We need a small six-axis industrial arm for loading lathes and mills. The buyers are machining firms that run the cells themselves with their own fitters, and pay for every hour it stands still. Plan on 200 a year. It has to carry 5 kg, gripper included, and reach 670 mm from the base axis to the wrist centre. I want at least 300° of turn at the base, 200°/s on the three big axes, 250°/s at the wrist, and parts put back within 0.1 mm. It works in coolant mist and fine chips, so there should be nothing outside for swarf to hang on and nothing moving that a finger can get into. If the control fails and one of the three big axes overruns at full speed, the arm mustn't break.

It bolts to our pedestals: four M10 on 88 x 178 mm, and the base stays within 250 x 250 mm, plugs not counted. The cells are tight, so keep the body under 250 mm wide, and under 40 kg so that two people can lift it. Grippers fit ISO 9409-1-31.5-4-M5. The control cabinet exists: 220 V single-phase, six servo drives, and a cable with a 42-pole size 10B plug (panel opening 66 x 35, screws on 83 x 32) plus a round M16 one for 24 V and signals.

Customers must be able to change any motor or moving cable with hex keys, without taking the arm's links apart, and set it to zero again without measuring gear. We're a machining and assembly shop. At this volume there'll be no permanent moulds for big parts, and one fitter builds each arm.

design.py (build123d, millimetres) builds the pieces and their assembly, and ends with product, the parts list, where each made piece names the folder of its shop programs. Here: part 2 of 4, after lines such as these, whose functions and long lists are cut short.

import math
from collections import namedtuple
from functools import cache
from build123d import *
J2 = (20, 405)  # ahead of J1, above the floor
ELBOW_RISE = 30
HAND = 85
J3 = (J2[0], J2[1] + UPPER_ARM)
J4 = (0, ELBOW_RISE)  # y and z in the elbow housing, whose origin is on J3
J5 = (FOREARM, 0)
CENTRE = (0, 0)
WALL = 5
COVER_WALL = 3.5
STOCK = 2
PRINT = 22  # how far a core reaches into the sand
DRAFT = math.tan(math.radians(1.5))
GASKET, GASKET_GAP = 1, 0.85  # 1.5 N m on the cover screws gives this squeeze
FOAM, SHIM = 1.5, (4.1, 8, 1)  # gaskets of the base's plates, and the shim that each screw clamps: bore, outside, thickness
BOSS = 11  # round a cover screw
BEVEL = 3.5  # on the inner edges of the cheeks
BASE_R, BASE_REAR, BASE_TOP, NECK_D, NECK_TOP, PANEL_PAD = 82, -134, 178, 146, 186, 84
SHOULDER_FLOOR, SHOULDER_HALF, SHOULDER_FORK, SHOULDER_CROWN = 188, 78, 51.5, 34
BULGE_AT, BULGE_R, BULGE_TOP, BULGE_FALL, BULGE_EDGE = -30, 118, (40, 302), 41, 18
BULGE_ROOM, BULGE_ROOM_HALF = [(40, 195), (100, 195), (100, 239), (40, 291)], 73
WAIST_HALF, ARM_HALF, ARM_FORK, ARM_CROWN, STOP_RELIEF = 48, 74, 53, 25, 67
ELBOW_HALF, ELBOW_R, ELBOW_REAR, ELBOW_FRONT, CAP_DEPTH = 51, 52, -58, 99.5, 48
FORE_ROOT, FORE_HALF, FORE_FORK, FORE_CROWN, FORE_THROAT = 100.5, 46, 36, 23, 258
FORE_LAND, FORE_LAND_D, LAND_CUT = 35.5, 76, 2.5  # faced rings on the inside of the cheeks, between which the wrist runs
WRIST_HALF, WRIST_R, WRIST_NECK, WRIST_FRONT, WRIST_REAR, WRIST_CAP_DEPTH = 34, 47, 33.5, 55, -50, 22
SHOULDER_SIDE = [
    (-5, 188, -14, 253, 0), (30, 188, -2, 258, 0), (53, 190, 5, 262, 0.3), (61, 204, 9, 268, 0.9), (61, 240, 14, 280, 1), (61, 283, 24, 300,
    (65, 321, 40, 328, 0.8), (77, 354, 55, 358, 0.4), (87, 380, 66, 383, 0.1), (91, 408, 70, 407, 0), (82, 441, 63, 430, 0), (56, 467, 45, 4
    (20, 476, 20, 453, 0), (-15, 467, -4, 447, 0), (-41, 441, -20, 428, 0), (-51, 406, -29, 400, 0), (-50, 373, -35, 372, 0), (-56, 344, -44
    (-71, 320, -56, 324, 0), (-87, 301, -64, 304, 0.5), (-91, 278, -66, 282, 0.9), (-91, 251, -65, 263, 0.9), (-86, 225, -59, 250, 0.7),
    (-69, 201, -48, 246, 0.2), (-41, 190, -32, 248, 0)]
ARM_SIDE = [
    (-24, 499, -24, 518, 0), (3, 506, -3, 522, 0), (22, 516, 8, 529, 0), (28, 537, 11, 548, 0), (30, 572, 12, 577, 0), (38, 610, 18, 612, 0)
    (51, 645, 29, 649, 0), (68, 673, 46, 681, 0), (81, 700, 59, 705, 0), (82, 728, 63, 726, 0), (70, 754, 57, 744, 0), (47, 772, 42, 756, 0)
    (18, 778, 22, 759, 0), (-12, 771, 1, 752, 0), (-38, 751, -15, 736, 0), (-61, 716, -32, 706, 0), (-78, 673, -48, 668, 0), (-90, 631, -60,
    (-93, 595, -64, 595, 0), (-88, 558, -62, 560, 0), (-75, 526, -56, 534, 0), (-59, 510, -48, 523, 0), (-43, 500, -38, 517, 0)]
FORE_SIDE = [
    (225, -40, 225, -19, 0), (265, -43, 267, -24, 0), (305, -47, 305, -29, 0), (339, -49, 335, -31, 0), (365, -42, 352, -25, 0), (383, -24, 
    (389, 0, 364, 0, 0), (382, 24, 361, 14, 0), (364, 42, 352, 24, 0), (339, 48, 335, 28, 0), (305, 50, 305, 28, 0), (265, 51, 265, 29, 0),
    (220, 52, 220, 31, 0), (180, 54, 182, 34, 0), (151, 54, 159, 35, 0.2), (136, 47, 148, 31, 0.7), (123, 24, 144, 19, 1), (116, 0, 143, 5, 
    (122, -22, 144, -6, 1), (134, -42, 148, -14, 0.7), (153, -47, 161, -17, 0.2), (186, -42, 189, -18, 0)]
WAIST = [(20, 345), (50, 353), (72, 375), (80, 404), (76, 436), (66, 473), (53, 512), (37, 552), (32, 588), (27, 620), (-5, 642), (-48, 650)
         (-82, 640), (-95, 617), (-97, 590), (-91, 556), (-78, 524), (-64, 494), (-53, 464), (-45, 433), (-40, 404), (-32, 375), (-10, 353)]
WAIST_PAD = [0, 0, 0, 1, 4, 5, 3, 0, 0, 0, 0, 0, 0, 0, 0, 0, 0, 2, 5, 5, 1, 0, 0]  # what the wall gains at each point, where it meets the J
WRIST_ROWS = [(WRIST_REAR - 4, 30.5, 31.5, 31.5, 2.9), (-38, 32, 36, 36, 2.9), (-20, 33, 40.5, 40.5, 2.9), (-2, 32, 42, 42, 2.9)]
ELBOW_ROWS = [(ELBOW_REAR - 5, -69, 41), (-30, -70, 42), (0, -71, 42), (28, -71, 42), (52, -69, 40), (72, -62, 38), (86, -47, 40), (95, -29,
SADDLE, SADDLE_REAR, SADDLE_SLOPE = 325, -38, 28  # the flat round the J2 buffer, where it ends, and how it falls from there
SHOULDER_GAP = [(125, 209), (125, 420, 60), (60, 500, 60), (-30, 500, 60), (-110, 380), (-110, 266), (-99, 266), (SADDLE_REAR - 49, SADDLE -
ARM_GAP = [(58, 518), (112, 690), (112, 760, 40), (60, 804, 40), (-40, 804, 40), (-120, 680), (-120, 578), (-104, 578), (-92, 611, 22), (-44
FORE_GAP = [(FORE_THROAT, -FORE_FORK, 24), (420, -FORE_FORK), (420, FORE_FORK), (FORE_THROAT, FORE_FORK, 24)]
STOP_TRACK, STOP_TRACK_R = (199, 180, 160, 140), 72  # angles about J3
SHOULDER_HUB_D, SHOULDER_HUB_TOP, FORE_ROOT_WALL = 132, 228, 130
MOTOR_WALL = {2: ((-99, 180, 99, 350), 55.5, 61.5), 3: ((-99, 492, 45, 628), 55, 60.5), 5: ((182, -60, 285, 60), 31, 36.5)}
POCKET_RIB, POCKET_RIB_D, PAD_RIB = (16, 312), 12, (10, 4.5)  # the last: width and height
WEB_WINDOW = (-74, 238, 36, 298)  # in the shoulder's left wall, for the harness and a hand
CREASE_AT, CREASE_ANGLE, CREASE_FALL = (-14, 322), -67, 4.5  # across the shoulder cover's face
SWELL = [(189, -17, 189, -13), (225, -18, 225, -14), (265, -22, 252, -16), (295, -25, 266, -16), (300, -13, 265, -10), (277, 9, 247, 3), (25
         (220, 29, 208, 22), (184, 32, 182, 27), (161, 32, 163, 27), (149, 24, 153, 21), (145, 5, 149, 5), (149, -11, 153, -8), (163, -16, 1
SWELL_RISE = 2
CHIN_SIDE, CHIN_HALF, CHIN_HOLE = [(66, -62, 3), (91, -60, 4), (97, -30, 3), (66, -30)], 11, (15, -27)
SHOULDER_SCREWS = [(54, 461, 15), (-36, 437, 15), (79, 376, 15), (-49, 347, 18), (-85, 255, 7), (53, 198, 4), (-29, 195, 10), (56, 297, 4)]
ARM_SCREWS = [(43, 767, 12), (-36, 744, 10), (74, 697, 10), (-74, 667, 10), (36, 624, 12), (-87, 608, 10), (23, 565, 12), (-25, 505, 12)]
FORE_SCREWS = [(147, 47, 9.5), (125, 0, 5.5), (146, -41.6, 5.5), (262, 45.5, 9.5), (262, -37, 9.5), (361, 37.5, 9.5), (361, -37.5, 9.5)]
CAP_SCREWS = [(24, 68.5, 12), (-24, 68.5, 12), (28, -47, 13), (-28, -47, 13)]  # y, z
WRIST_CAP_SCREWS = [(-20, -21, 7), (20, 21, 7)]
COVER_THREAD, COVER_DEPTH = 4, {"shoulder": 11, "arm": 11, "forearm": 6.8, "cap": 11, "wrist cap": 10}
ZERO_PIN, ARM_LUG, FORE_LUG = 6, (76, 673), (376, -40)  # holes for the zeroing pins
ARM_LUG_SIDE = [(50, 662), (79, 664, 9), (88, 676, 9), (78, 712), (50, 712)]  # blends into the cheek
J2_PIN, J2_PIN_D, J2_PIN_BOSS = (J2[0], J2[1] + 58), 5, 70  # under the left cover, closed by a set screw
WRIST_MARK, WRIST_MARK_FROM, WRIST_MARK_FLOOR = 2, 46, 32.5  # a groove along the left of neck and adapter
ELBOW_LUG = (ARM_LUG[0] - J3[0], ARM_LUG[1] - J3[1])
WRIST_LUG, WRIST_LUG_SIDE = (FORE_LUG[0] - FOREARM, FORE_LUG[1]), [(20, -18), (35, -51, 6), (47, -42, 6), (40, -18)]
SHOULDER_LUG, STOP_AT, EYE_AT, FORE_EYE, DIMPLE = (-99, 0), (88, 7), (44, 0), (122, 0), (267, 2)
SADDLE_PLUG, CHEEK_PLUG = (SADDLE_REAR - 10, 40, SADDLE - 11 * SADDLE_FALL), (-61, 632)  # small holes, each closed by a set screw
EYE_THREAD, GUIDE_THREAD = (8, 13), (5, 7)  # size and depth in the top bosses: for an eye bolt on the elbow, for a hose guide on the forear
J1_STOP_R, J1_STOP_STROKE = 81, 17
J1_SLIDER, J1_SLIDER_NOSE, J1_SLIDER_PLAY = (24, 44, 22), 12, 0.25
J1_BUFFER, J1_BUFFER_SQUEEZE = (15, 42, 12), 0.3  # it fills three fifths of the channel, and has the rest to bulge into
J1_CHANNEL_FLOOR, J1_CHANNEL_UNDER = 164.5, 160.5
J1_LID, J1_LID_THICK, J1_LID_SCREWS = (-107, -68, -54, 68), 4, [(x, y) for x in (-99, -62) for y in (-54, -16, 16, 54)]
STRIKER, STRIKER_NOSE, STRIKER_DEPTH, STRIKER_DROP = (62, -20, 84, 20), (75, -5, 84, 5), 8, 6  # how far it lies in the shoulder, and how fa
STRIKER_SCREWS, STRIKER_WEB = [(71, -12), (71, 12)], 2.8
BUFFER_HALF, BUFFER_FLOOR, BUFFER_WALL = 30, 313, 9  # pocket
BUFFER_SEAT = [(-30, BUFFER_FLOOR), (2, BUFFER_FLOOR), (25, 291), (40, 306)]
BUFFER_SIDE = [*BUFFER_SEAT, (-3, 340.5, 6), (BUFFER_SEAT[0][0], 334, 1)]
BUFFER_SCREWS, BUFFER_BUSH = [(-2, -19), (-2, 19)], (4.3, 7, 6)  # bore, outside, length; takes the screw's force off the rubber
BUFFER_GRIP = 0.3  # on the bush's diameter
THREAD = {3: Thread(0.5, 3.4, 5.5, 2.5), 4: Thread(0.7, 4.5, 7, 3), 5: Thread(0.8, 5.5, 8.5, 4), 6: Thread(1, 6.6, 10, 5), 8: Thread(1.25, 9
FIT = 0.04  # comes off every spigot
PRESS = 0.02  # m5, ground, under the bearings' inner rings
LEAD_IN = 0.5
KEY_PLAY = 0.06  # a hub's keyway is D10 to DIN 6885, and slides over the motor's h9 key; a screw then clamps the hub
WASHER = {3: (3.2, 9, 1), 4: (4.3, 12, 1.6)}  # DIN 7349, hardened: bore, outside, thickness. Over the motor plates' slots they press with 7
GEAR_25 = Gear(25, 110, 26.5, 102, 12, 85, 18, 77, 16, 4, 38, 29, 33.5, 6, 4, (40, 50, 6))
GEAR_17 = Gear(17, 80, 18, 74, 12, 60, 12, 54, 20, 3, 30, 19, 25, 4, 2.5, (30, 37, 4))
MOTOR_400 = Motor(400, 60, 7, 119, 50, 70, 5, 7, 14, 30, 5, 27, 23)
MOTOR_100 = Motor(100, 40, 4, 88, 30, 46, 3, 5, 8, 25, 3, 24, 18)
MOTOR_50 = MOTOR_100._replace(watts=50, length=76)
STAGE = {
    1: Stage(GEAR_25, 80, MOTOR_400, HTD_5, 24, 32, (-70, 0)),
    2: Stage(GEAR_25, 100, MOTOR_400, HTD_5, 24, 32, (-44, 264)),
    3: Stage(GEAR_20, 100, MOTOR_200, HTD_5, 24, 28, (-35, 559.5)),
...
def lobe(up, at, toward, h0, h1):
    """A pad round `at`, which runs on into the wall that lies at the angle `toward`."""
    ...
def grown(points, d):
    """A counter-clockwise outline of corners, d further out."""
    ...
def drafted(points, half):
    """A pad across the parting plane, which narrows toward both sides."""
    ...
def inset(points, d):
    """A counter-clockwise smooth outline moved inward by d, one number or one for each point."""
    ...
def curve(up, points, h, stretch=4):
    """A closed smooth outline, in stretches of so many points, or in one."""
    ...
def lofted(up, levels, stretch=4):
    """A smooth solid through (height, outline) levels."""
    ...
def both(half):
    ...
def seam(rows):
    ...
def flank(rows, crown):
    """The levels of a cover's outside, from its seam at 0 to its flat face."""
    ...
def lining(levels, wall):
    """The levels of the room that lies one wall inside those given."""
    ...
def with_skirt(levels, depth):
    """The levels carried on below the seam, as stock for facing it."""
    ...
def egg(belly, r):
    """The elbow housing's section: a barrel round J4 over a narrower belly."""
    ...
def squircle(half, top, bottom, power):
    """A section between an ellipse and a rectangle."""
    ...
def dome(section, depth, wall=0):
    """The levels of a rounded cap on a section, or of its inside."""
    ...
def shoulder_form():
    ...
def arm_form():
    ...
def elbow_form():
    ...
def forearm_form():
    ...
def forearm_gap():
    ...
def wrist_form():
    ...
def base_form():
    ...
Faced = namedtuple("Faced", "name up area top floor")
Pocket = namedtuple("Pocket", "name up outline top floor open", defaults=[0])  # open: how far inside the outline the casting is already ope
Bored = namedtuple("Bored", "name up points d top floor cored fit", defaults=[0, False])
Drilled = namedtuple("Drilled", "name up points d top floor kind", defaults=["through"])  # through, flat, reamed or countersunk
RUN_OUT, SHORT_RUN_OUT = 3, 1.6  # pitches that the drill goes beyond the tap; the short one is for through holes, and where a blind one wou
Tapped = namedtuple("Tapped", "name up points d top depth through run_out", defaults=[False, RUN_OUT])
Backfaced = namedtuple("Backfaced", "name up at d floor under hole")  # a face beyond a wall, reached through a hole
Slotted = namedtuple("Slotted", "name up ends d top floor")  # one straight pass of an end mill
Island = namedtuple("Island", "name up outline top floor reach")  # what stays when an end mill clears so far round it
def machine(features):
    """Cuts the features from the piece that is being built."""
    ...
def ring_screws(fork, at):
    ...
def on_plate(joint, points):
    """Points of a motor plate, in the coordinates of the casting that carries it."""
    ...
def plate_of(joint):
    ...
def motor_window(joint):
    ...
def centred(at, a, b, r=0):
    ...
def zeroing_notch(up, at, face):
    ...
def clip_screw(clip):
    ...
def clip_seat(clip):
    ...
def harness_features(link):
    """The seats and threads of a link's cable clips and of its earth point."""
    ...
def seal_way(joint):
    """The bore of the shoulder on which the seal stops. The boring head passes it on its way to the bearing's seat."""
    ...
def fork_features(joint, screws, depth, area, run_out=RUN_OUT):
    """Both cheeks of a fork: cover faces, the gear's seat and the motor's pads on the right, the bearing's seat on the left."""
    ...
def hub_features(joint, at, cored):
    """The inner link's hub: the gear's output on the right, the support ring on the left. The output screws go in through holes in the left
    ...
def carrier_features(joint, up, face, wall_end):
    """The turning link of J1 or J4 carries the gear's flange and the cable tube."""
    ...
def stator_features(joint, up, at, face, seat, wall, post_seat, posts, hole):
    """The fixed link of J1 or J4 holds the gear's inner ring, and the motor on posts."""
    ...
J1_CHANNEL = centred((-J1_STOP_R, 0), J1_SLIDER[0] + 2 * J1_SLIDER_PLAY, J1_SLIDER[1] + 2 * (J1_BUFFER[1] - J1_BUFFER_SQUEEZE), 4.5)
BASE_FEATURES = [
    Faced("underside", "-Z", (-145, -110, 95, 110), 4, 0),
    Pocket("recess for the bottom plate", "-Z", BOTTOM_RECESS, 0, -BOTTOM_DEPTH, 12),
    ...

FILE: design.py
SHOULDER_FEATURES = [
    *fork_features(2, SHOULDER_SCREWS, COVER_DEPTH["shoulder"], (-100, 180, 100, 485)),
    Faced("underside", "-Z", (-112, -85, 95, 85), 6 - SHOULDER_FLOOR, -SHOULDER_FLOOR),
    *carrier_features(1, "-Z", SHOULDER_FLOOR, SHOULDER_HUB_TOP),
    Drilled("zeroing hole", "-Z", [SHOULDER_LUG], ZERO_PIN, -SHOULDER_FLOOR, -203, "reamed"),
    Pocket("seat of the J1 striker", "-Z", grown(rect(*STRIKER, 6.5), FIT), -SHOULDER_FLOOR, -SHOULDER_FLOOR - STRIKER_DEPTH),
    Tapped("striker screws", "-Z", STRIKER_SCREWS, 5, -SHOULDER_FLOOR - STRIKER_DEPTH, 10, True),
    Tapped("J2 buffer screws", "+Z", BUFFER_SCREWS, 4, BUFFER_FLOOR, BUFFER_WALL, True),
    Drilled("J2 zeroing hole", "+Y", [J2_PIN], J2_PIN_D, J2_PIN_BOSS, SHOULDER_FORK - 1, "reamed"),
    Tapped("plug of the zeroing hole", "+Y", [J2_PIN], 6, J2_PIN_BOSS, 7.5)]
ARM_FEATURES = [
    *fork_features(3, ARM_SCREWS, COVER_DEPTH["arm"], (-102, 485, 95, 788)),
    *hub_features(2, J2, FORK[2].bore - 2 * STOCK),
    Drilled("J2 zeroing hole", "+Y", [J2_PIN], J2_PIN_D, WAIST_HALF, WAIST_HALF - 7, "flat"),
    Tapped("plugged hole", "+Y", [CHEEK_PLUG], 4, FORK[3].floor, FORK[3].floor - ARM_FORK, True),
    Drilled("zeroing hole", "+Y", [ARM_LUG], ZERO_PIN, ARM_HALF, ARM_FORK - 1, "reamed")]
J4_DRAW_AT = (J4_MOTOR_FACE + PLATE_J4.thick / 2, 0)
ELBOW_FEATURES = [
    *(Faced("hub face", up, (-70, -75, 110, 90), ELBOW_HALF + STOCK, ELBOW_HALF) for up in ("-Y", "+Y")),
    *hub_features(3, CENTRE, 0),
    Drilled("zeroing hole", "+Y", [ELBOW_LUG], ZERO_PIN, ELBOW_HALF, 41, "flat"),
    Tapped("stop screw", "-Y", [STOP_AT], 6, ELBOW_HALF, 11.5),
    Faced("front face", "+X", (-58, -30, 58, 88), ELBOW_FRONT + 4, ELBOW_FRONT),
    *stator_features(4, "+X", J4, ELBOW_FRONT, J4_SEAT, J4_WALL, J4_POST_SEAT, on_plate(4, PLATE_J4.ears), SHAFT_HOLE[4]),
    Faced("cap face", "-X", (-58, -76, 58, 88), 4 - ELBOW_REAR, -ELBOW_REAR),
    Tapped("cap screws", "-X", CAP_SCREWS, COVER_THREAD, -ELBOW_REAR, COVER_DEPTH["cap"]),
    *harness_features("elbow"),
    zeroing_notch("+X", J4, ELBOW_FRONT),
    Drilled("tooling hole beside the chin", "+X", [CHIN_HOLE], 5, ELBOW_FRONT, J4_WALL + 4, "flat"),
    Drilled("head of the draw screw", "-Z", [J4_DRAW_AT], 6, 70, J4_DRAW_SEAT, "flat"),
    Drilled("draw screw", "-Z", [J4_DRAW_AT], THREAD[3].clear, J4_DRAW_SEAT, J4_DRAW_SEAT - 6),
    Tapped("eye bolt", "+Z", [EYE_AT], EYE_THREAD[0], ELBOW_RISE + ELBOW_R + 4, EYE_THREAD[1])]
FOREARM_FEATURES = [
    *fork_features(5, FORE_SCREWS, COVER_DEPTH["forearm"], (115, -60, 398, 62), SHORT_RUN_OUT),
    Drilled("zeroing hole", "+Y", [FORE_LUG], ZERO_PIN, FORE_HALF, FORE_FORK - 1, "reamed"),
    Faced("root face", "-X", (-58, -58, 58, 58), 4 - FORE_ROOT, -FORE_ROOT),
    *(Backfaced(f"{side} land for the wrist", "-Y", J5, FORE_LAND_D + 4, under + LAND_CUT, under, seal_way(5)) for side, under in (("right", FORE_LAND - LAND_CUT), ("left", -FORE_LAND))),
    *carrier_features(4, "-X", FORE_ROOT, FORE_ROOT_WALL),
    zeroing_notch("-X", CENTRE, -FORE_ROOT),
    Tapped("cable cup screws", "+Y", shifted(J5, CUP_SCREWS), 3, FORE_HALF, 6),
    Tapped("hose guide", "+Z", [FORE_EYE], GUIDE_THREAD[0], ELBOW_R + 4, GUIDE_THREAD[1])]
WRIST_FEATURES = [
    *(Faced("hub face", up, (-52, -58, 62, 52), WRIST_HALF + STOCK, WRIST_HALF) for up in ("-Y", "+Y")),
    *hub_features(5, CENTRE, 0),
    Drilled("zeroing hole", "+Y", [WRIST_LUG], ZERO_PIN, WRIST_HALF, 22, "reamed"),
    Slotted("mark", "+Y", [(WRIST_FRONT + 4, 0), (WRIST_MARK_FROM, 0)], WRIST_MARK, WRIST_HALF, WRIST_MARK_FLOOR),
    Faced("front face", "+X", (-38, -38, 38, 38), WRIST_FRONT + 4, WRIST_FRONT),
    Bored("seat of the adapter", "+X", [CENTRE], J6_PILOT, WRIST_FRONT, J6_MOTOR_FACE - 0.5, 42, True),
    Tapped("ring screws", "+X", bolts(CENTRE, RING_CIRCLE, 8, 22.5), 3, WRIST_FRONT, 7),
    Faced("cap face", "-X", (-38, -38, 38, 38), 4 - WRIST_REAR, -WRIST_REAR),
    Tapped("cap screws", "-X", WRIST_CAP_SCREWS, COVER_THREAD, -WRIST_REAR, COVER_DEPTH["wrist cap"])]


# ================================================================ cores: the rooms inside the castings
def across(side, rim):
    """A core that runs through both cover faces, with its prints."""
    end = rim + STOCK + PRINT
    return both(lofted("+Y", [(0, inset(side, WALL - rim * DRAFT)), (end, inset(side, WALL + (end - rim) * DRAFT))]))


def cheek_metal(joint, screws):
    """What stands in the cheeks' pockets: screw bosses, the gear's and the bearing's seats, the motor's wall with its pads."""
    k, g, motor, plate = FORK[joint], STAGE[joint].gear, STAGE[joint].motor, plate_of(joint)
    half, (x, z) = motor.square / 2 + MOTOR_ROOM, STAGE[joint].motor_at
    plugs = (7 * (joint == 5), 7 * (joint != 5))
    window = grown(motor_window(joint), -STOCK)
    notch = rect(x - half - plugs[0], z - 12, x + half + plugs[1], z + 12, 3)
    outline, near, far = MOTOR_WALL[joint]
    wall = prism("-Y", rect(*outline), near, far).cut(prism("-Y", window, 0, 99), prism("-Y", notch, 0, 99))
    pads = [rod("-Y", at, 2 * plate.ear_r - 1, near, k.motor_face + 1.5) for at in on_plate(joint, plate.ears)]
    pads += [rod("-Y", on_plate(joint, [(0, plate.block)])[0], 22, near, k.motor_face + 1.5)]
    return [
        *(rod(up, at, BOSS, k.floor - 2, k.rim + STOCK + 0.05) for up in ("-Y", "+Y") for at in screws), wall, *pads,
        rod("-Y", k.axis, g.d + 28, k.floor - 2, k.seat + 3).cut(rod("-Y", k.axis, g.d - 2 * STOCK, k.seat + 1.5, 99)),
        rod("+Y", k.axis, k.bearing[1] + 10, k.floor - 2, k.bearing_at + k.bearing[2])]


def harness_pads(link, floor):
    """Bosses on the floor of a left cheek, for its clip and its earth point."""
    return [rod("+Y", at, PAD_D, floor - 2, seat + STOCK, DRAFT) for at, seat in ((clip_screw(CLIP[link]), clip_seat(CLIP[link])), EARTH[link][1:3])]


def cheek_bores(joint):
    k = FORK[joint]
    return [rod("-Y", k.axis, seal_way(joint) - 2 * STOCK, k.inner - 2, k.rim), rod("+Y", k.axis, k.bearing[1] - 2 * STOCK, k.inner - 2, k.rim)]


def bevelled(floor, side, inner):
    """The core of a fork's gap, which also bevels the cheeks' inner edges."""
    cheeks = [lofted(up, [(inner, inset(side, BEVEL)), (inner + 2 * BEVEL, inset(side, -BEVEL))]) for up in ("-Y", "+Y")]
    return drafted(floor, inner + BEVEL).cut(*cheeks)


Casting = namedtuple("Casting", "form prints core")


@cache
def shoulder_casting():
    side, through = seam(SHOULDER_SIDE), across(seam(SHOULDER_SIDE), SHOULDER_HALF)
    web, near, far = MOTOR_WALL[2]
    pocket = [*BUFFER_SEAT, *((BUFFER_SEAT[k][0], SADDLE + 5) for k in (-1, 0))]  # for the J2 buffer
    (front, low), (rear, _), _ = on_plate(2, plate_of(2).ears)
    rib = rect(rear, low - PAD_RIB[0] / 2, front, low + PAD_RIB[0] / 2)
    seat = rod("+Z", CENTRE, GEAR_25.d - 2 * STOCK, SHOULDER_FLOOR - PRINT - 4, J1_SEAT + GEAR_25.flange - STOCK)
    with BuildPart() as core:
        add(through)
        add(rod("+Z", (BULGE_AT, 0), 2 * (BULGE_R - WALL), 160, 320) & drafted(BULGE_ROOM, BULGE_ROOM_HALF))
        add(drafted(grown(SHOULDER_GAP, WALL), FORK[2].floor), mode=Mode.SUBTRACT)
        add(rod("+Z", CENTRE, GEAR_25.d + 14, 170, SHOULDER_HUB_TOP), mode=Mode.SUBTRACT)
        add(cheek_metal(2, SHOULDER_SCREWS), mode=Mode.SUBTRACT)
        add(prism("+Y", rect(*web), near, far).cut(prism("+Y", rect(*WEB_WINDOW, 20), 0, 99)), mode=Mode.SUBTRACT)
        add([*harness_pads("shoulder", FORK[2].floor), lobe("+Y", J2_PIN, 90, FORK[2].floor - 1, J2_PIN_BOSS)], mode=Mode.SUBTRACT)
        add(prism("+Z", grown(rect(*STRIKER, 1), 7), 180, SHOULDER_FLOOR + STRIKER_DEPTH + 10), mode=Mode.SUBTRACT)
        add(prism("+Y", grown([(*p, 1) for p in BUFFER_SEAT] + pocket[-2:], BUFFER_WALL), -BUFFER_HALF - BUFFER_WALL, BUFFER_HALF + BUFFER_WALL), mode=Mode.SUBTRACT)
        add([rod("+Y", POCKET_RIB, POCKET_RIB_D, -FORK[2].floor, FORK[2].floor), prism("-Y", rib, near, far + PAD_RIB[1])], mode=Mode.SUBTRACT)
        add([*cheek_bores(2), bevelled(SHOULDER_GAP, side, SHOULDER_FORK), seat, rod("+Z", CENTRE, 28, 200, SHOULDER_HUB_TOP + 7)])
        add(prism("+Y", pocket, -BUFFER_HALF - 1, BUFFER_HALF + 1))
    return Casting(shoulder_form(), [through, drafted(SHOULDER_GAP, SHOULDER_FORK + BEVEL), seat], core.part)


@cache
def arm_casting():
    side, through, k = seam(ARM_SIDE), across(seam(ARM_SIDE), ARM_HALF), FORK[2]
    relief = [polar(J3, STOP_TRACK_R, a) for a in STOP_TRACK] + [polar(J3, 125, a) for a in (STOP_TRACK[-1], 170, STOP_TRACK[0])]  # the stop sleeve runs here, up to the step
    relief = [(*p, 60 * (0 < i < 3)) for i, p in enumerate(relief)]
    hub = rod("+Y", J2, k.bore - 2 * STOCK, -WAIST_HALF - PRINT, WAIST_HALF + PRINT)
    with BuildPart() as core:
        add(both(lofted("+Y", [(y, inset(WAIST, [WALL + d + pad for pad in WAIST_PAD])) for y, d in ((0, 0), (20, 0.6), (34, 1.6), (WAIST_HALF - WALL, 5))])))
        add(through)
        add(drafted(grown(ARM_GAP, WALL), FORK[3].floor), mode=Mode.SUBTRACT)
        add(prism("+Y", grown(relief, 4), -ARM_HALF - STOCK - 0.3, ARM_HALF + STOCK + 0.3), mode=Mode.SUBTRACT)
        add([rod("-Y", J2, 94, k.hub_wall - 1.5, 47), rod("+Y", J2, 66, k.ring_at - 9, 47)], mode=Mode.SUBTRACT)
        add(cheek_metal(3, ARM_SCREWS), mode=Mode.SUBTRACT)
        add([*harness_pads("upper arm", FORK[3].floor), rod("+Y", J2_PIN, PAD_D, WAIST_HALF - 11, WAIST_HALF - 1)], mode=Mode.SUBTRACT)
        add([*cheek_bores(3), bevelled(ARM_GAP, side, ARM_FORK), prism("+Y", relief, -STOP_RELIEF, STOP_RELIEF), hub])
        add(prism("+Y", grown(ARM_LUG_SIDE, 0.7), ARM_FORK, ARM_FORK + 5), mode=Mode.SUBTRACT)
    return Casting(arm_form(), [through, drafted(ARM_GAP, ARM_FORK + BEVEL), prism("+Y", relief, -STOP_RELIEF, STOP_RELIEF), hub], core.part)


@cache
def elbow_casting():
    k, inner = FORK[3], J4_MOTOR_FACE + PLATE_J4.thick + J4_POST
    rows = [(ELBOW_REAR - 5 - PRINT, *ELBOW_ROWS[0][1:]), *ELBOW_ROWS[1:6], (inner, -52, 39)]
    through = lofted("+X", [(x, inset(egg(belly, r), WALL)) for x, belly, r in rows])
    nose = rod("+X", J4, SHAFT_HOLE[4] - 2 * STOCK, inner - 5, ELBOW_FRONT + 4 + PRINT)
    with BuildPart() as core:
        add(through)
        add([rod("-Y", CENTRE, 76, k.hub_wall - 1.5, 52), rod("+Y", CENTRE, 54, k.ring_at - 9, 52)], mode=Mode.SUBTRACT)
        add([rod("+X", at, BOSS, ELBOW_REAR - 4, ELBOW_REAR + 16) for at in CAP_SCREWS], mode=Mode.SUBTRACT)
        add([rod("-Y", STOP_AT, 14, 36, 52), rod("+Y", ELBOW_LUG, 14, 34, 52)], mode=Mode.SUBTRACT)
        add([rod("+X", at, J4_POST_D, inner - STOCK, inner + 1) for at in on_plate(4, PLATE_J4.ears)], mode=Mode.SUBTRACT)
        add([lobe("-X", at, toward, seat - 13, seat + STOCK) for at, seat, toward in ((clip_screw(CLIP["elbow"]), clip_seat(CLIP["elbow"]), 35), (*EARTH["elbow"][1:3], 180))], mode=Mode.SUBTRACT)
        add([rod("+Z", EYE_AT, 15, ELBOW_RISE + 36, ELBOW_RISE + ELBOW_R), rod("-Z", J4_DRAW_AT, BOSS, J4_DRAW_SEAT - 4.5, 70)], mode=Mode.SUBTRACT)
        add(nose)
    return Casting(elbow_form(), [through, nose], core.part)

@cache
def forearm_casting():
    through, gap = across(seam(FORE_SIDE), FORE_HALF), forearm_gap()
    pads = [(clip_screw(CLIP["forearm"]), clip_seat(CLIP["forearm"]), 90), (*EARTH["forearm"][1:3], 270)]
    seat = rod("+X", CENTRE, GEAR_17.d - 2 * STOCK, FORE_ROOT - 4 - PRINT, J4_SEAT + GEAR_17.flange - STOCK)
    with BuildPart() as core:
        add(through)
        add(prism("+Z", grown(FORE_GAP, FORK[5].floor - FORE_FORK), -90, 90), mode=Mode.SUBTRACT)
        add(prism("+X", rect(-FORE_HALF - STOCK - 0.3, -60, FORE_HALF + STOCK + 0.3, 60), 100, FORE_ROOT_WALL), mode=Mode.SUBTRACT)
        add(cheek_metal(5, [s for s in FORE_SCREWS if s[1]]), mode=Mode.SUBTRACT)
        add([lobe("+Y", at, toward, seat_at - 12, seat_at + STOCK) for at, seat_at, toward in pads], mode=Mode.SUBTRACT)
        add(rod("+Y", clip_screw(CLIP["loop"]), PAD_D, 30, clip_seat(CLIP["loop"]) + STOCK, DRAFT), mode=Mode.SUBTRACT)
        add([rod("+Y", at, 9, FORK[5].floor - 1, FORE_HALF + STOCK, DRAFT) for at in shifted(J5, CUP_SCREWS)], mode=Mode.SUBTRACT)
        add(gap.cut(*(rod(up, J5, FORE_LAND_D, FORE_LAND - 1.5, FORE_HALF) for up in ("-Y", "+Y"))))
        add([*cheek_bores(5), seat, rod("+X", CENTRE, 22, 110, 140)])
    return Casting(forearm_form(), [through, gap, seat], core.part)


@cache
def wrist_casting():
    half = MOTOR_50.square / 2 + 1.5
    pocket = prism("+X", [(-half, -half, 5), (half, -half, 5), (half, -10, 1), (half + 4, -8, 2), (half + 4, 8, 2), (half, 10, 1), (half, half, 5), (-half, half, 5)], -29, WRIST_FRONT + 4 + PRINT)
    tail = prism("+X", rect(-half - 3, -half - 4, half + 3, half + 4, 13), WRIST_REAR - 4 - PRINT, -27)
    with BuildPart() as core:
        add(tail)
        add([rod("+X", at, BOSS, WRIST_REAR - 3.5, WRIST_REAR + 15) for at in WRIST_CAP_SCREWS], mode=Mode.SUBTRACT)
        add(spun("+Y", CENTRE, [(0, 0.5 - half), (34, 0.5 - half), (38, 5 - half), (41, 0), (38, half - 5), (34, half - 0.5), (0, half - 0.5)]) & prism("+Y", rect(-50, -50, 30, 50), -30, 30))
        add(pocket)
    return Casting(wrist_form(), [pocket, tail], core.part)


@cache
def base_casting():
    inner = BASE_R - 3 - 6
    plan = [(BASE_REAR + 8, -inner, 5), (inner, -inner, inner), (inner, inner, inner), (BASE_REAR + 8, inner, 5)]
    (front, y), _, (rear, _), _ = on_plate(1, PLATE_J1.ears)
    r = J1_POST_D / 2 + 3  # the deck is thicker over the motor's posts and under the J1 stop's lid
    bosses = [(J1_LID[0], -y - r, front + 2 * r, y + r), (J1_LID[0], -BASE_R, J1_LID[2] - 2, BASE_R), *((BASE_REAR + 1, v - r, rear + 2 * r, v + r) for v in (-y, y))]
    prints = [
        prism("+Z", BOTTOM_WINDOW, -4 - PRINT, 20), prism("+X", rect(*REAR_WINDOW, 12), BASE_REAR - 4 - PRINT, BASE_REAR + 15),
        drafted(rect(*PANEL_WINDOW, 8), PANEL_PAD + STOCK + PRINT), rod("+Z", CENTRE, SHAFT_HOLE[1] - 2 * STOCK, 150, NECK_TOP + 4 + PRINT),
        prism("+Z", grown(J1_CHANNEL, -STOCK), J1_CHANNEL_FLOOR + STOCK, NECK_TOP + 4 + PRINT)]
    with BuildPart() as core:
        add(prism("+Z", plan, 16, BASE_TOP - 6))
        add(rod("+Z", CENTRE, NECK_D - 16, 160, NECK_TOP - 8))
        add(rod("+Z", CENTRE, GEAR_25.out_d + 16, J1_DECK - 2, 190), mode=Mode.SUBTRACT)
        add([prism(up, rect(-42, 0, 1, 82, 6), inner - 3, 90) for up in ("-Y", "+Y")], mode=Mode.SUBTRACT)
        add([rod("+X", at, BOSS, BASE_REAR, BASE_REAR + 14) for at in REAR_SCREWS if at != (0, 13)], mode=Mode.SUBTRACT)
        add(prints[:3])
        add([prism("+Z", rect(*boss, 6), POST_END[1][1] - STOCK, 190) for boss in bosses], mode=Mode.SUBTRACT)
        add(prism("+Z", centred((-J1_STOP_R, 0), J1_SLIDER[0] + 2 * WALL, 2 * inner + 2), J1_CHANNEL_UNDER, 190), mode=Mode.SUBTRACT)
        add(prints[3:])
        add(prism("-Z", rect(*EARTH_TAB, 6), EARTH["base"].seat - 13, EARTH["base"].seat + STOCK), mode=Mode.SUBTRACT)
    return Casting(base_form(), prints, core.part)


def cast_piece(casting, features):
    with BuildPart() as piece:
        add(casting.form)
        add(casting.core, mode=Mode.SUBTRACT)
        machine(features)
    return piece.part


def make_base():
    return cast_piece(base_casting(), BASE_FEATURES)


def saddle_plug():
    """Square to the saddle between the shoulder's cheeks."""
    return Pos(*SADDLE_PLUG) * Rot(0, -SADDLE_SLOPE, 0)


def make_shoulder():
    with BuildPart() as shoulder:
        add(cast_piece(shoulder_casting(), SHOULDER_FEATURES), clean=False)
        add(saddle_plug() * rod("+Z", CENTRE, 4, -WALL - 2, 2), mode=Mode.SUBTRACT, clean=False)
    return shoulder.part


def make_j2_buffer():
    """Its two faces follow the upper arm's flanks. The washers seat on their bushes just before they would touch it."""
    with BuildPart() as buffer:
        add(prism("+Y", BUFFER_SIDE, -BUFFER_HALF, BUFFER_HALF))
        with Locations([(*at, SADDLE + 20) for at in BUFFER_SCREWS]):
            CounterBoreHole((BUFFER_BUSH[1] - BUFFER_GRIP) / 2, WASHER[4][1] / 2 + 0.5, SADDLE + 20.5 - BUFFER_FLOOR - BUFFER_BUSH[2])
    return buffer.part


def make_upper_arm():
    return cast_piece(arm_casting(), ARM_FEATURES)


def make_elbow_housing():
    return cast_piece(elbow_casting(), ELBOW_FEATURES)


def make_forearm():
    return cast_piece(forearm_casting(), FOREARM_FEATURES)


def make_wrist_body():
    return cast_piece(wrist_casting(), WRIST_FEATURES)


# ================================================================ covers: the seam lies at 0, the crown toward `up`
def cover_features(kind, up):
    levels, screws = COVERS[kind]
    a, b = zip(*levels[0][1])
    crown = levels[-1][0]
    return [
        Faced("seam", opposite(up), (min(a) - 6, min(b) - 6, max(a) + 6, max(b) + 6), STOCK, 0),
        *[Bored("room for the J5 pulley", opposite(up), [J5], 40, COVER_WALL + 2 - crown, COVER_WALL - 0.5 - crown)] * (kind == "forearm" and up == "-Y"),
        Drilled("screw holes", opposite(up), screws, THREAD[COVER_THREAD].clear, 0, -max(s[2] for s in screws) - 1),
        *(Drilled("screw heads", up, [s for s in screws if s[2] == seat], 8, min(crown, 30), seat, "flat") for seat in sorted({s[2] for s in screws}))]


def shell(up, outside, inside, screws, trim=None, raised=None):
    """A cover as cast. trim gives what is left off its outside and raised what stands on it, `depth` further in for its inside."""
    with BuildPart() as core:
        add(lofted(up, with_skirt(inside, STOCK + 0.5), 0))
        if raised:
            add(raised(COVER_WALL))
        add([rod(up, at, BOSS, -STOCK - 2, 45, -DRAFT) for at in screws], mode=Mode.SUBTRACT)
        if trim:
            add(trim(COVER_WALL), mode=Mode.SUBTRACT)
    with BuildPart() as form:
        add(lofted(up, with_skirt(outside, STOCK), 0))
        if raised:
            add(raised(0))
        if trim:
            add(trim(0), mode=Mode.SUBTRACT)
    return Casting(form.part, [], core.part)


DOMES = {"cap": (egg(*ELBOW_ROWS[0][1:]), CAP_DEPTH), "wrist cap": (squircle(*WRIST_ROWS[0][1:]), WRIST_CAP_DEPTH)}
COVERS = {
    "shoulder": (flank(SHOULDER_SIDE, SHOULDER_CROWN), SHOULDER_SCREWS),
    "arm": (flank(ARM_SIDE, ARM_CROWN), ARM_SCREWS),
    "forearm": (flank(FORE_SIDE, FORE_CROWN), FORE_SCREWS),
    "cap": (dome(*DOMES["cap"]), CAP_SCREWS),
    "wrist cap": (dome(*DOMES["wrist cap"]), WRIST_CAP_SCREWS)}


@cache
def cover_casting(kind, up):
    def facet(depth):  # the shoulder cover falls away behind its tear-shaped face
        crease, along = spot(up, CREASE_AT, SHOULDER_CROWN - depth), spot(up, polar(CENTRE, 1, CREASE_ANGLE), 0)
        behind = spot(up, polar(CENTRE, 1, CREASE_ANGLE - 90), 0)
        place = Plane(crease, along, way(up) + behind * math.tan(math.radians(CREASE_FALL)))
        return Solid.make_box(400, 400, 30, Plane(place.from_local_coords((-200, -200, 0)), place.x_dir, place.z_dir))

    def swell(depth):
        foot, top = (inset(points, depth * 0.6) for points in (seam(SWELL), [row[2:] for row in SWELL]))
        return lofted(up, [(FORE_CROWN - 0.3 - depth, foot), (FORE_CROWN + SWELL_RISE - depth, top)], 0)

    def dimple(depth):
        def oval(half, r):
            return rect(DIMPLE[0] - half - r, DIMPLE[1] - r, DIMPLE[0] + half + r, DIMPLE[1] + r, r - 0.5)
        return Solid.make_loft([shape(up, oval(4, r + depth * 0.9), h) for r, h in ((4.5, FORE_CROWN - 8 - depth), (6, FORE_CROWN - 3 - depth), (13, FORE_CROWN + SWELL_RISE + 0.5 - depth))])

    levels, screws = COVERS[kind]
    inside = dome(*DOMES[kind], COVER_WALL + 0.5) if kind in DOMES else lining(levels, COVER_WALL)
    return shell(up, levels, inside, screws, {"shoulder": facet, "forearm": dimple}.get(kind), swell if kind == "forearm" else None)


def make_cover(kind, up):
    return cast_piece(cover_casting(kind, up), cover_features(kind, up))


def make_gasket(kind):
    """Lies flat, in the outline of the cover's seam"""
    levels, screws = COVERS[kind]
    side = levels[0][1]
    with BuildPart() as gasket:
        with BuildSketch():
            add(Face(curve("+Z", inset(side, 4), 0)))
            with Locations([s[:2] for s in screws]):
                Circle(BOSS / 2, mode=Mode.SUBTRACT)
            fillet([v for v in vertices() if any(abs(math.dist((v.X, v.Y), s[:2]) - BOSS / 2) < 0.001 for s in screws)], 1)
            opening = faces()
            add(Face(curve("+Z", inset(side, 0.2), 0)))
            add(opening, mode=Mode.SUBTRACT)
            with Locations([s[:2] for s in screws]):
                Circle(THREAD[COVER_THREAD].clear / 2, mode=Mode.SUBTRACT)
        extrude(amount=GASKET)
    return gasket.part


# ================================================================ turned pieces, along z
# Outside and inside start at z and run through (diameter, z at which it ends). Every outside corner is chamfered by `edge`.
# A groove is its floor's diameter, and the z of its two flanks.
Turned = namedtuple("Turned", "z outside inside edge groove", defaults=[0.4, None])


def contour(t, inside=False):
    """(radius, z) along the outside or the bore, from the first end face to the last."""
    steps, sign, points, z = t.inside if inside else t.outside, -1 if inside else 1, [], t.z
    for k, (d, end) in enumerate(steps):
        r, rises = d / 2, [not 0 <= j < len(steps) or sign * (d - steps[j][0]) > 2 * t.edge + 0.2 for j in (k - 1, k + 1)]
        points += [(r - sign * t.edge, z), (r, z + t.edge)] if rises[0] and d else [(r, z)]
        points += [(r, end - t.edge), (r - sign * t.edge, end)] if rises[1] and d else [(r, end)]
        z = end
    return points


def turned_piece(t, features=()):
    with BuildPart() as piece:
        with BuildSketch(Plane.XZ):
            Polygon(*contour(t), *contour(t, True)[::-1], align=None)
            if t.groove:
                Polygon(*ring_profile(t.groove[0], t.groove[0] + 10, *t.groove[1:]), align=None, mode=Mode.SUBTRACT)
        revolve(axis=Axis.Z)
        machine(features)
    return piece.part


def support_ring(joint, stock=0):
    """Hollow stub on the inner link, set on liquid sealant. It carries the bearing between a shoulder and a snap ring; z is measured from the middle plane"""
    k = FORK[joint]
    bore, d, width = k.bearing
    face, web = k.bearing_at + width, k.ring_at + k.web
    outside = [(d - RING_PLAY, k.ring_at + RING_FLANGE), (bore + 4, k.bearing_at), (bore + PRESS + stock, face + RING_LIP)]
    blank = Turned(k.ring_at, outside, [(k.bore, web), (bore - 2 * RING_WALL, face + RING_LIP)], 0.4, (bore - 2 * SNAP_GROOVE[1], face, face + SNAP_GROOVE[0]))
    return blank, [Drilled("screws", "+Z", ring_screws(k, CENTRE), THREAD[k.ring_screw].clear, web, k.ring_at - 1)]


def cable_tube(joint):
    """Keeps the harness off the fast hollow shaft, and at J4 off the edge of the forearm's wall too"""
    d, bore, flange, length = TUBE[joint]
    outside = [(d, length - TUBE_FLANGE), (flange, length)] + [(d, length + TUBE_NOSE)] * (joint == 4)
    return Turned(0, outside, [(bore, outside[-1][1])]), []


def pitch_d(belt, teeth):
    return belt.pitch * teeth / math.pi


def tip_d(belt, teeth):
    return round(pitch_d(belt, teeth) - 2 * belt.pitch_line, 2)


Teeth = namedtuple("Teeth", "belt count up top floor")


def motor_pulley(joint):
    """z runs from the motor's face. It is keyed, and held by a set screw over the key"""
    s = STAGE[joint]
    hub, start = PULLEY_HUB[s.motor.square]
    tip, end = tip_d(s.belt, s.small), s.motor.shaft_length
    teeth_from = end - s.belt.face
    blank = Turned(start, [(hub, teeth_from - s.belt.rim), (round(tip + 4), teeth_from), (tip, end)], [(s.motor.shaft, end)], 0.3)
    return blank, Teeth(s.belt, s.small, "+Z", end, teeth_from)


def set_screw_of(joint):
    """Size, height on the motor's shaft, and the radius at which it bears on the key."""
    s = STAGE[joint]
    start = PULLEY_HUB[s.motor.square][1]
    return (4 if s.motor.square == 60 else 3), (start + s.motor.shaft_length - s.belt.face - s.belt.rim) / 2, s.motor.shaft / 2 + 0.4 * s.motor.key


def keyway_of(motor):
    return motor.key + KEY_PLAY, motor.shaft / 2 + 0.4 * motor.key + 0.3


def gear_pulley(joint):
    """z runs from the end of the gear's input shaft, on which it is centred and screwed"""
    s = STAGE[joint]
    g, belt, tip = s.gear, s.belt, tip_d(s.belt, s.large)
    start = -PULLEY_PILOT[belt.pitch]
    end, rim = start + belt.face + belt.rim, round(tip + 4)
    seat = end - 3.3
    if joint in (1, 4):
        outside, teeth = [(rim, start + belt.rim), (tip, end)], Teeth(belt, s.large, "+Z", end, start + belt.rim)
    else:
        outside, teeth = [(tip, end - belt.rim), (rim, end)], Teeth(belt, s.large, "-Z", -start, belt.rim - end)
    blank = Turned(start, outside, [(g.shaft, 0), (g.bore if joint == 4 else max(g.bore - 1, 6), seat), (g.stub_circle + 6.5, end)], 0.3)
    return blank, teeth, [Drilled("screws", "+Z", bolts(CENTRE, g.stub_circle, g.stub_count), THREAD[3].clear, seat, -1)]


def groove(belt, count, offset=0):
    """One side of the tooth gap on +x, `offset` inside it: its bottom, the root arc's middle and end, the flank's end, the tip arc's middle and end."""
    r, flare = tip_d(belt, count) / 2, math.radians(belt.flare)
    root = (r - belt.depth + belt.root, 0)
    foot = polar(root, belt.root + belt.tip, 90 + belt.flare)
    along = foot[0] * math.cos(flare) + foot[1] * math.sin(flare)
    tip = polar(foot, math.sqrt(along**2 + (r - belt.tip) ** 2 - math.hypot(*foot) ** 2) - along, belt.flare)
    first, last = belt.flare - 90, math.degrees(math.atan2(tip[1], tip[0]))
    return [*(polar(root, belt.root - offset, a) for a in (180, 135, 90 + belt.flare)), *(polar(tip, belt.tip + offset, a) for a in (first, (first + last) / 2, last))], root, tip


def toothed(blank, teeth, features=()):
    low, high = sorted(h * way(teeth.up).Z for h in (teeth.floor, teeth.top + 1))
    (bottom, middle, foot, head, crest, end), _, _ = groove(teeth.belt, teeth.count)
    with BuildSketch() as gap:
        with BuildLine():
            ThreePointArc(bottom, middle, foot)
            Line(foot, head)
            ThreePointArc(head, crest, end)
            Polyline(end, (end[0] + 1, end[1]), (end[0] + 1, 0))
            mirror(about=Plane.XZ)
        make_face()
    with BuildPart() as pulley:
        add(turned_piece(blank, features))
        with BuildSketch(Plane.XY.offset(low)):
            with PolarLocations(0, teeth.count):
                add(gap.sketch)
        extrude(amount=high - low, mode=Mode.SUBTRACT)
    return pulley.part


def make_motor_pulley(joint):
    blank, teeth = motor_pulley(joint)
    (width, depth), (size, height, _) = keyway_of(STAGE[joint].motor), set_screw_of(joint)
    with BuildPart() as pulley:
        add(toothed(blank, teeth))
        add(prism("+Z", rect(0, -width / 2, depth, width / 2), 0, 40), mode=Mode.SUBTRACT)
        add(rod("+X", (0, height), size, 0, 20), mode=Mode.SUBTRACT)
    return pulley.part


def make_gear_pulley(joint):
    return toothed(*gear_pulley(joint))


# The wrist's pieces: z runs from the wrist centre toward the tool.
ADAPTER = (
    Turned(J6_MOTOR_FACE, [(J6_PILOT - FIT, WRIST_FRONT), (RING_D, J6_ADAPTER_END)], [(MOTOR_50.spigot, J6_GEAR_REAR - 0.5), (J6_GEAR_SPIGOT, J6_GEAR_SEAT), (J6_GEAR_D, J6_ADAPTER_END)]),
    [Drilled("ring screws", "+Z", bolts(CENTRE, RING_CIRCLE, 8, 22.5), 3.2, J6_ADAPTER_END, WRIST_FRONT - 1),
     Tapped("gear screws", "+Z", bolts(CENTRE, J6_GEAR_CIRCLE, 8, 22.5), 3, J6_GEAR_SEAT, J6_GEAR_SEAT - J6_MOTOR_FACE, True),
     Tapped("motor screws", "+Z", bolts(CENTRE, MOTOR_50.circle, 4, 45), 3, J6_GEAR_SEAT, J6_GEAR_SEAT - J6_MOTOR_FACE, True),
     Slotted("mark", "+X", [(0, WRIST_FRONT - 2), (0, J6_ADAPTER_END + 2)], WRIST_MARK, RING_D / 2, WRIST_MARK_FLOOR)])
WRIST_RING = (
    Turned(J6_ADAPTER_END, [(RING_D, RING_END)], [(J6_GEAR_D, RING_END - 6), (J6_SEAL[0], RING_END - 2), (FLANGE_D + 1, RING_END)], 0.5),
    [Drilled("screw heads", "+Z", bolts(CENTRE, RING_CIRCLE, 8, 22.5), 5.8, RING_END, RING_SEAT, "flat"),
     Drilled("screws", "+Z", bolts(CENTRE, RING_CIRCLE, 8, 22.5), 3.2, RING_SEAT, J6_ADAPTER_END - 1),
     Drilled("zeroing hole", "+Z", [J6_PIN], 3, RING_END, RING_END - 5, "flat")])
FLANGE_SCREWS = bolts(CENTRE, FLANGE_SCREW_CIRCLE, 8, 22.5)
TOOL_FLANGE = (
    Turned(J6_GEAR_END, [(FLANGE_PILOT - FIT, J6_OUTPUT), (FLANGE_D - FIT / 2, HAND)], [(0, HAND - 4), (FLANGE_RECESS, HAND)]),
    [Drilled("screw heads", "+Z", FLANGE_SCREWS, 5.8, HAND, FLANGE_SEAT, "flat"),
     Drilled("screws", "+Z", FLANGE_SCREWS, 3.2, FLANGE_SEAT, J6_OUTPUT - 1),
     Drilled("dowel to the gear", "+Z", [FLANGE_PIN], FLANGE_PIN_SIZE[0], HAND, J6_OUTPUT - 1, "reamed"),
     Drilled("dowel hole", "+Z", [(0, FLANGE_CIRCLE / 2)], 5, HAND, J6_OUTPUT - 1, "reamed"),
     Tapped("tool screws", "+Z", bolts(CENTRE, FLANGE_CIRCLE, 4, 45), 5, HAND, HAND - J6_OUTPUT, True)])
J1_MOTOR_POST = (
    Turned(0, [(J1_POST_D, J1_POST)], [(0, J1_POST)]),
    [Island("flats for the spanner and the draw bar", "-Z", centred(CENTRE, J1_POST_FLATS, J1_POST_D + 2, 1), 0, -DRAW_BAR[2] - 0.5, 2), Tapped("screws", "+Z", [CENTRE], 4, J1_POST, J1_POST, True)])
J4_MOTOR_POST = (Turned(0, [(J4_POST_D, J4_POST)], [(0, J4_POST)]), [Tapped("screws", "+Z", [CENTRE], 4, J4_POST, J4_POST, True)])
STOP_BUSH = (6.4, 10, 5)  # bore, outside, length; takes the screw's force off the sleeve
STOP_SLEEVE = (Turned(0, [(21, 12)], [(STOP_BUSH[1] + 0.1, STOP_BUSH[2] - 0.1), (12.5, 12)], 0.6), [])


def make_j5_cable_drum():
    """Printed. It lies in the support ring, whose screw heads turn it with the wrist, and the cup shuts it in; z is measured from the middle plane"""
    k = FORK[5]
    web, spigot, floor, top = k.ring_at + k.web, k.bearing[0] / 2 - RING_WALL - CUP_PLAY / 2, FORE_HALF + CUP_FLOOR, CUP_TOP - CUP_FLOOR - CUP_PLAY
    near, far = GLAND_SLOTS[0] - 1.2, GLAND_SLOTS[1] + 1.2
    with BuildPart() as drum:
        with BuildSketch(Plane.XZ):
            Polygon((DRUM_BORE / 2, web + CUP_PLAY), (spigot - LEAD_IN, web + CUP_PLAY), (spigot, web + CUP_PLAY + LEAD_IN), (spigot, FORE_HALF), (CUP_D / 2 - CUP_PLAY, FORE_HALF),
                    (CUP_D / 2 - CUP_PLAY, floor), (DRUM_D / 2, floor), (DRUM_D / 2, top), (DRUM_BORE / 2, top), align=None)
        revolve(axis=Axis.Z)
        with BuildSketch(Plane.XY.offset(web)):
            with PolarLocations(k.ring_circle / 2, 4, 45):
                Rectangle(12, THREAD[k.ring_screw].head + CUP_PLAY)
        extrude(amount=k.ring_screw + 1, mode=Mode.SUBTRACT)
        add(prism("+Z", [(near, 0), (near, -DRUM_D / 2, 4), (-DRUM_D / 2, -DRUM_BORE / 2), (-DRUM_D / 2, -DRUM_D), (far, -DRUM_D), (far, 0)], floor, CUP_TOP), mode=Mode.SUBTRACT)  # the leads' way in
    return drum.part


def make_j5_cable_cup():
    """Printed. It keeps the clock spring round, and off the cast cover"""
    with BuildPart() as cup:
        with BuildSketch(Plane.XY.offset(FORE_HALF)):
            Circle(CUP_D / 2 + CUP_WALL)
        extrude(amount=CUP_TOP - FORE_HALF)
        fillet(edges().sort_by(Axis.Z)[-1], CUP_FLOOR)
        add(prism("+Z", [(a, -b, *r) for a, b, *r in CUP_TAIL], FORE_HALF, FORE_HALF + CUP_TAIL_THICK))
        add(rod("+Z", CENTRE, CUP_D, FORE_HALF, CUP_TOP - CUP_FLOOR), mode=Mode.SUBTRACT)
        add(prism("+Z", rect(-CUP_D / 2, -CUP_D, -4, 3 * FLAT_LEAD[1] - CUP_D / 2), FORE_HALF, CUP_TOP - CUP_FLOOR), mode=Mode.SUBTRACT)  # the leads enter on a tangent
        with Locations([(a, -b, CUP_TOP) for a, b in CUP_SCREWS]):
            Hole(THREAD[3].clear / 2)
    return cup.part


# ================================================================ plates and sheet
J1_PLATE_HOLES = [
    *(Slotted("slot", "+Z", [(a, b - SLOT_TRAVEL), (a, b + SLOT_TRAVEL)], PLATE_J1.screw + 1, PLATE_J1.thick, -0.5) for a, b in PLATE_J1.ears),
    Tapped("tension block screws", "+Z", [(side * BLOCK_PITCH / 2, J1_BLOCK) for side in (-1, 1)], 3, PLATE_J1.thick, PLATE_J1.thick, True)]
J4_PLATE_HOLES = [Tapped("draw screw", "-Y", [(0, PLATE_J4.thick / 2)], 3, J4_TAB[1], J4_TAB[1] - MOTOR_100.spigot / 2, True)]


def plate_features(plate, motor):
    return [
        Bored("motor spigot", "+Z", [CENTRE], motor.spigot, plate.thick, -1, motor.spigot - 1, True),
        Tapped("motor screws", "+Z", bolts(CENTRE, motor.circle, 4, 45), motor.screw, plate.thick, plate.thick, True),
        *(J1_PLATE_HOLES if plate is PLATE_J1 else J4_PLATE_HOLES if plate is PLATE_J4 else [])]

def plate_blank(plate, motor):
    """A motor plate as cut. Its slots let the belt be tensioned"""
    r, h = plate.ear_r, plate.half
    with BuildPart() as blank:
        with BuildSketch():
            if plate is PLATE_J1:
                add(Face(shape("+Z", rect(plate.ears[2][0] - r - 1, plate.ears[2][1] - r, plate.ears[0][0] + r + 1, h, 5), 0)))
            elif plate is PLATE_J4:
                half = [(J4_TAB[0], -J4_TAB[1], 2), (J4_TAB[0], -h, 2), (h, -h, 4), (h, 12, 5), (33, 23, 4), (33, 39, 4)]
                add(Face(shape("+Z", half + [(-a, b, radius) for a, b, radius in half[::-1]], 0)))
            else:
                RectangleRounded(2 * h, 2 * h, motor.corner)
                for a, b in plate.ears:
                    with Locations((a, b - math.copysign(5, b))):
                        SlotCenterToCenter(10 + 2 * SLOT_TRAVEL, 2 * r, rotation=90)
            if plate is not PLATE_J1:  # whose slots are milled
                with Locations(plate.ears):
                    SlotCenterToCenter(2 * SLOT_TRAVEL, THREAD[plate.screw].clear, rotation=90, mode=Mode.SUBTRACT)
            Circle(motor.spigot / 2 - 0.5, mode=Mode.SUBTRACT)
        extrude(amount=plate.thick)
    return blank.part


def finished(blank, features):
    with BuildPart() as piece:
        add(blank)
        machine(features)
    return piece.part


def make_motor_plate(plate, motor):
    return finished(plate_blank(plate, motor), plate_features(plate, motor))


def flat_piece(outline, thick, holes, windows=()):
    """Laser-cut sheet; holes are (points, diameter)."""
    with BuildPart() as piece:
        with BuildSketch():
            add(Face(shape("+Z", outline, 0)))
            for points, d in holes:
                with Locations(points):
                    Circle(d / 2, mode=Mode.SUBTRACT)
            for window in windows:
                add(Face(shape("+Z", window, 0)), mode=Mode.SUBTRACT)
        extrude(amount=thick)
    return piece.part


CONNECTOR_SCREWS = shifted((0, CONNECTOR_Z), corners(*CONNECTOR_HOLES))
BUNDLE = CLIP["shoulder"].bore
BRACKET_AT = (16, -BUNDLE / 2 - CLIP_THICK - BRACKET_THICK)  # from J1, before the turn
BRACKET_CLIP = (-BRACKET_AT[0] - BUNDLE / 2 - CLIP_THICK - 5, BRACKET_SIZE[2] - 8)  # the clip's screw: x and z on the bracket
BRACKET_HOLES = [polar(CENTRE, math.hypot(a, b), math.degrees(math.atan2(b, a)) + BRACKET_TURN) for a, b in shifted(BRACKET_AT, BRACKET_SCREWS)]
TIE_HOLES = shifted((CELLS_X, 0), corners(CELL_D + TIE_THICK / 2, TIES_Y))
REAR_PLATE_FEATURES = [Tapped("connector screws", "+Z", CONNECTOR_SCREWS, 4, REAR_THICK, REAR_THICK, True)]
BOTTOM_PLATE_FEATURES = [Tapped("bracket screws", "+Z", BRACKET_HOLES, 3, BOTTOM_THICK, BOTTOM_THICK, True)]
BRACKET_FEATURES = [
    Drilled("screws", "+Z", BRACKET_SCREWS, THREAD[3].clear, BRACKET_THICK, -1),
    Tapped("clip screw", "+Y", [BRACKET_CLIP], 4, BRACKET_THICK, BRACKET_THICK, True)]
BLOCK_FEATURES = [
    Drilled("screws", "+Z", [(side * BLOCK_PITCH / 2, 0) for side in (-1, 1)], THREAD[3].clear, BLOCK_SIZE[2], -1),
    Tapped("jack screw", "+Y", [(0, JACK_HEIGHT)], 3, BLOCK_SIZE[1] / 2, BLOCK_SIZE[1], True)]
LID_FEATURES = [Drilled("screws", "+Z", J1_LID_SCREWS, THREAD[4].clear, J1_LID_THICK, -1, "countersunk")]
SLIDER_FEATURES = [Island("nose", "+Z", centred(CENTRE, J1_SLIDER_NOSE, J1_SLIDER_NOSE, 1), J1_SLIDER[2], J1_BUFFER[2] - J1_SLIDER_PLAY, 19)]
STRIKER_FEATURES = [  # z = 0 is the shoulder's underside
    Island("outline", "+Z", rect(*STRIKER, 6.5), STRIKER_DEPTH, -0.5, 5),
    Island("nose", "-Z", rect(*STRIKER_NOSE, 1), STRIKER_DROP, 0, 24),
    Drilled("screw heads", "-Z", STRIKER_SCREWS, 9.5, 0, STRIKER_WEB - STRIKER_DEPTH, "flat"),
    Drilled("screws", "-Z", STRIKER_SCREWS, THREAD[5].clear, STRIKER_WEB - STRIKER_DEPTH, -STRIKER_DEPTH - 0.5)]
DRAW_BAR_FEATURES = [Drilled("draw screw", "+Y", [(0, JACK_HEIGHT)], THREAD[3].clear, DRAW_BAR[1] / 2, -DRAW_BAR[1] / 2 - 1)]
BAR_FEATURES = [
    Drilled("screw heads", "+Z", [(0, side * BAR_PITCH / 2) for side in (-1, 1)], 8, BAR_SIZE[2], 3, "flat"),
    Drilled("screws", "+Z", [(0, side * BAR_PITCH / 2) for side in (-1, 1)], THREAD[4].clear, 3, -1)]


def rear_plate_blank():
    w, h = CONNECTOR_WINDOW
    return flat_piece(rect(*REAR_PLATE, 4), REAR_THICK, [(REAR_SCREWS, THREAD[4].clear), ([(0, SIGNAL_Z)], SIGNAL_D + 0.4)], [rect(-w, CONNECTOR_Z - h, w, CONNECTOR_Z + h, 3)])


def bottom_plate_blank():
    return flat_piece(grown(BOTTOM_RECESS, -0.5), BOTTOM_THICK, [(BOTTOM_SCREWS, THREAD[4].clear)])


def make_side_panel():
    return flat_piece(rect(*PANEL, 4), PANEL_THICK, [(PANEL_SCREWS, THREAD[4].clear)])


def make_panel_gasket():
    """Its holes hold the shims"""
    return flat_piece(rect(*PANEL, 4), FOAM, [(PANEL_SCREWS, SHIM[1])], [rect(*PANEL_WINDOW, 8)])


def make_connector_plate_gasket():
    return flat_piece(rect(*REAR_PLATE, 4), FOAM, [(REAR_SCREWS, SHIM[1])], [rect(*REAR_WINDOW, 12)])


def bar_piece(size, features):
    with BuildPart() as piece:
        Box(*size, align=(Align.CENTER, Align.CENTER, Align.MIN))
        machine(features)
    return piece.part


def stop_lid_blank():
    slot = centred((-J1_STOP_R, 0), J1_SLIDER_NOSE + 2, J1_SLIDER_NOSE + 2 * J1_STOP_STROKE, 2)
    return flat_piece(rect(*J1_LID, 6), J1_LID_THICK, [([SHOULDER_LUG], ZERO_PIN + 1)], [slot])


def make_j1_striker():
    with BuildPart() as striker:
        add(prism("+Z", rect(*STRIKER), -STRIKER_DROP, STRIKER_DEPTH))
        for feature in STRIKER_FEATURES:
            machine([feature])
    return striker.part


def make_cable_bracket():
    """An angle whose foot points to +y. The harness is clipped to the arm at its top, and J1 twists it from there to the shoulder's clip"""
    (width, foot, height), t, (x, z) = BRACKET_SIZE, BRACKET_THICK, BRACKET_CLIP
    with BuildPart() as bracket:
        add(prism("+X", [(0, 0, 2 * t), (foot, 0), (foot, t), (t, t, t), (t, height), (0, height)], -width / 2, width / 2))
        add(prism("+Y", rect(x - CLIP_WIDTH / 2 - 0.5, z - 8, 0, height, 3), 0, t))  # arm, above the leads that join the harness
        machine(BRACKET_FEATURES)
    return bracket.part


def make_encoder_board():
    """Makes the encoders' 5 V from 24 V, spreads it and their backup voltage, and carries the cells"""
    w, h = BOARD_SIZE
    return flat_piece(rect(-w / 2, -h / 2, w / 2, h / 2), BOARD_THICK, [(corners(*BOARD_HOLES), 3.2), (TIE_HOLES, TIE_HOLE)])


# ================================================================ the pieces of these families
def make_shoulder_cover_right():
    return make_cover("shoulder", "-Y")


def make_shoulder_cover_left():
    return make_cover("shoulder", "+Y")


def make_shoulder_gasket():
    return make_gasket("shoulder")


def make_upper_arm_cover_right():
    return make_cover("arm", "-Y")


def make_upper_arm_cover_left():
    return make_cover("arm", "+Y")


def make_upper_arm_gasket():
    return make_gasket("arm")


def make_forearm_cover_right():
    return make_cover("forearm", "-Y")


def make_forearm_cover_left():
    return make_cover("forearm", "+Y")


def make_forearm_gasket():
    return make_gasket("forearm")


def make_elbow_cap():
    return make_cover("cap", "-X")


def make_cap_gasket():
    return make_gasket("cap")


def make_wrist_cap():
    return make_cover("wrist cap", "-X")


def make_wrist_gasket():
    return make_gasket("wrist cap")


def make_connector_plate():
    return finished(rear_plate_blank(), REAR_PLATE_FEATURES)


def make_bottom_plate():
    return finished(bottom_plate_blank(), BOTTOM_PLATE_FEATURES)


def make_zero_bar():
    return bar_piece(BAR_SIZE, BAR_FEATURES)


def make_tension_block():
    return bar_piece(BLOCK_SIZE, BLOCK_FEATURES)


def make_j1_draw_bar():
    return bar_piece(DRAW_BAR, DRAW_BAR_FEATURES)


def make_j1_stop_slider():
    return bar_piece(J1_SLIDER, SLIDER_FEATURES)


def make_j1_buffer():
    return bar_piece(J1_BUFFER, [])


def make_j1_stop_lid():
    return finished(stop_lid_blank(), LID_FEATURES)


def make_post_30():
    return turned_piece(*J1_MOTOR_POST)


def make_post_25():
    return turned_piece(*J4_MOTOR_POST)


def make_j1_motor_plate():
    return make_motor_plate(PLATE_J1, MOTOR_400)


def make_j4_motor_plate():
    return make_motor_plate(PLATE_J4, MOTOR_100)


def make_motor_plate_60():
    return make_motor_plate(PLATE_60, MOTOR_400)


def make_motor_plate_40():
    return make_motor_plate(PLATE_40, MOTOR_100)


def make_motor_pulley_5m():
    return make_motor_pulley(2)


def make_motor_pulley_3m():
    return make_motor_pulley(5)


def make_j1_gear_pulley():
    return make_gear_pulley(1)


def make_j2_gear_pulley():
    return make_gear_pulley(2)


def make_j3_gear_pulley():
    return make_gear_pulley(3)


def make_j4_gear_pulley():
    return make_gear_pulley(4)


def make_j5_gear_pulley():
    return make_gear_pulley(5)


def make_j2_support_ring():
    return turned_piece(*support_ring(2))


def make_j3_support_ring():
    return turned_piece(*support_ring(3))


def make_j5_support_ring():
    return turned_piece(*support_ring(5))


def make_j1_cable_tube():
    return turned_piece(*cable_tube(1))


def make_j4_cable_tube():
    return turned_piece(*cable_tube(4))


def make_stop_sleeve():
    return turned_piece(*STOP_SLEEVE)


def make_j6_adapter():
    return turned_piece(*ADAPTER)


def make_wrist_ring():
    return turned_piece(*WRIST_RING)


def make_tool_flange():
    return turned_piece(*TOOL_FLANGE)
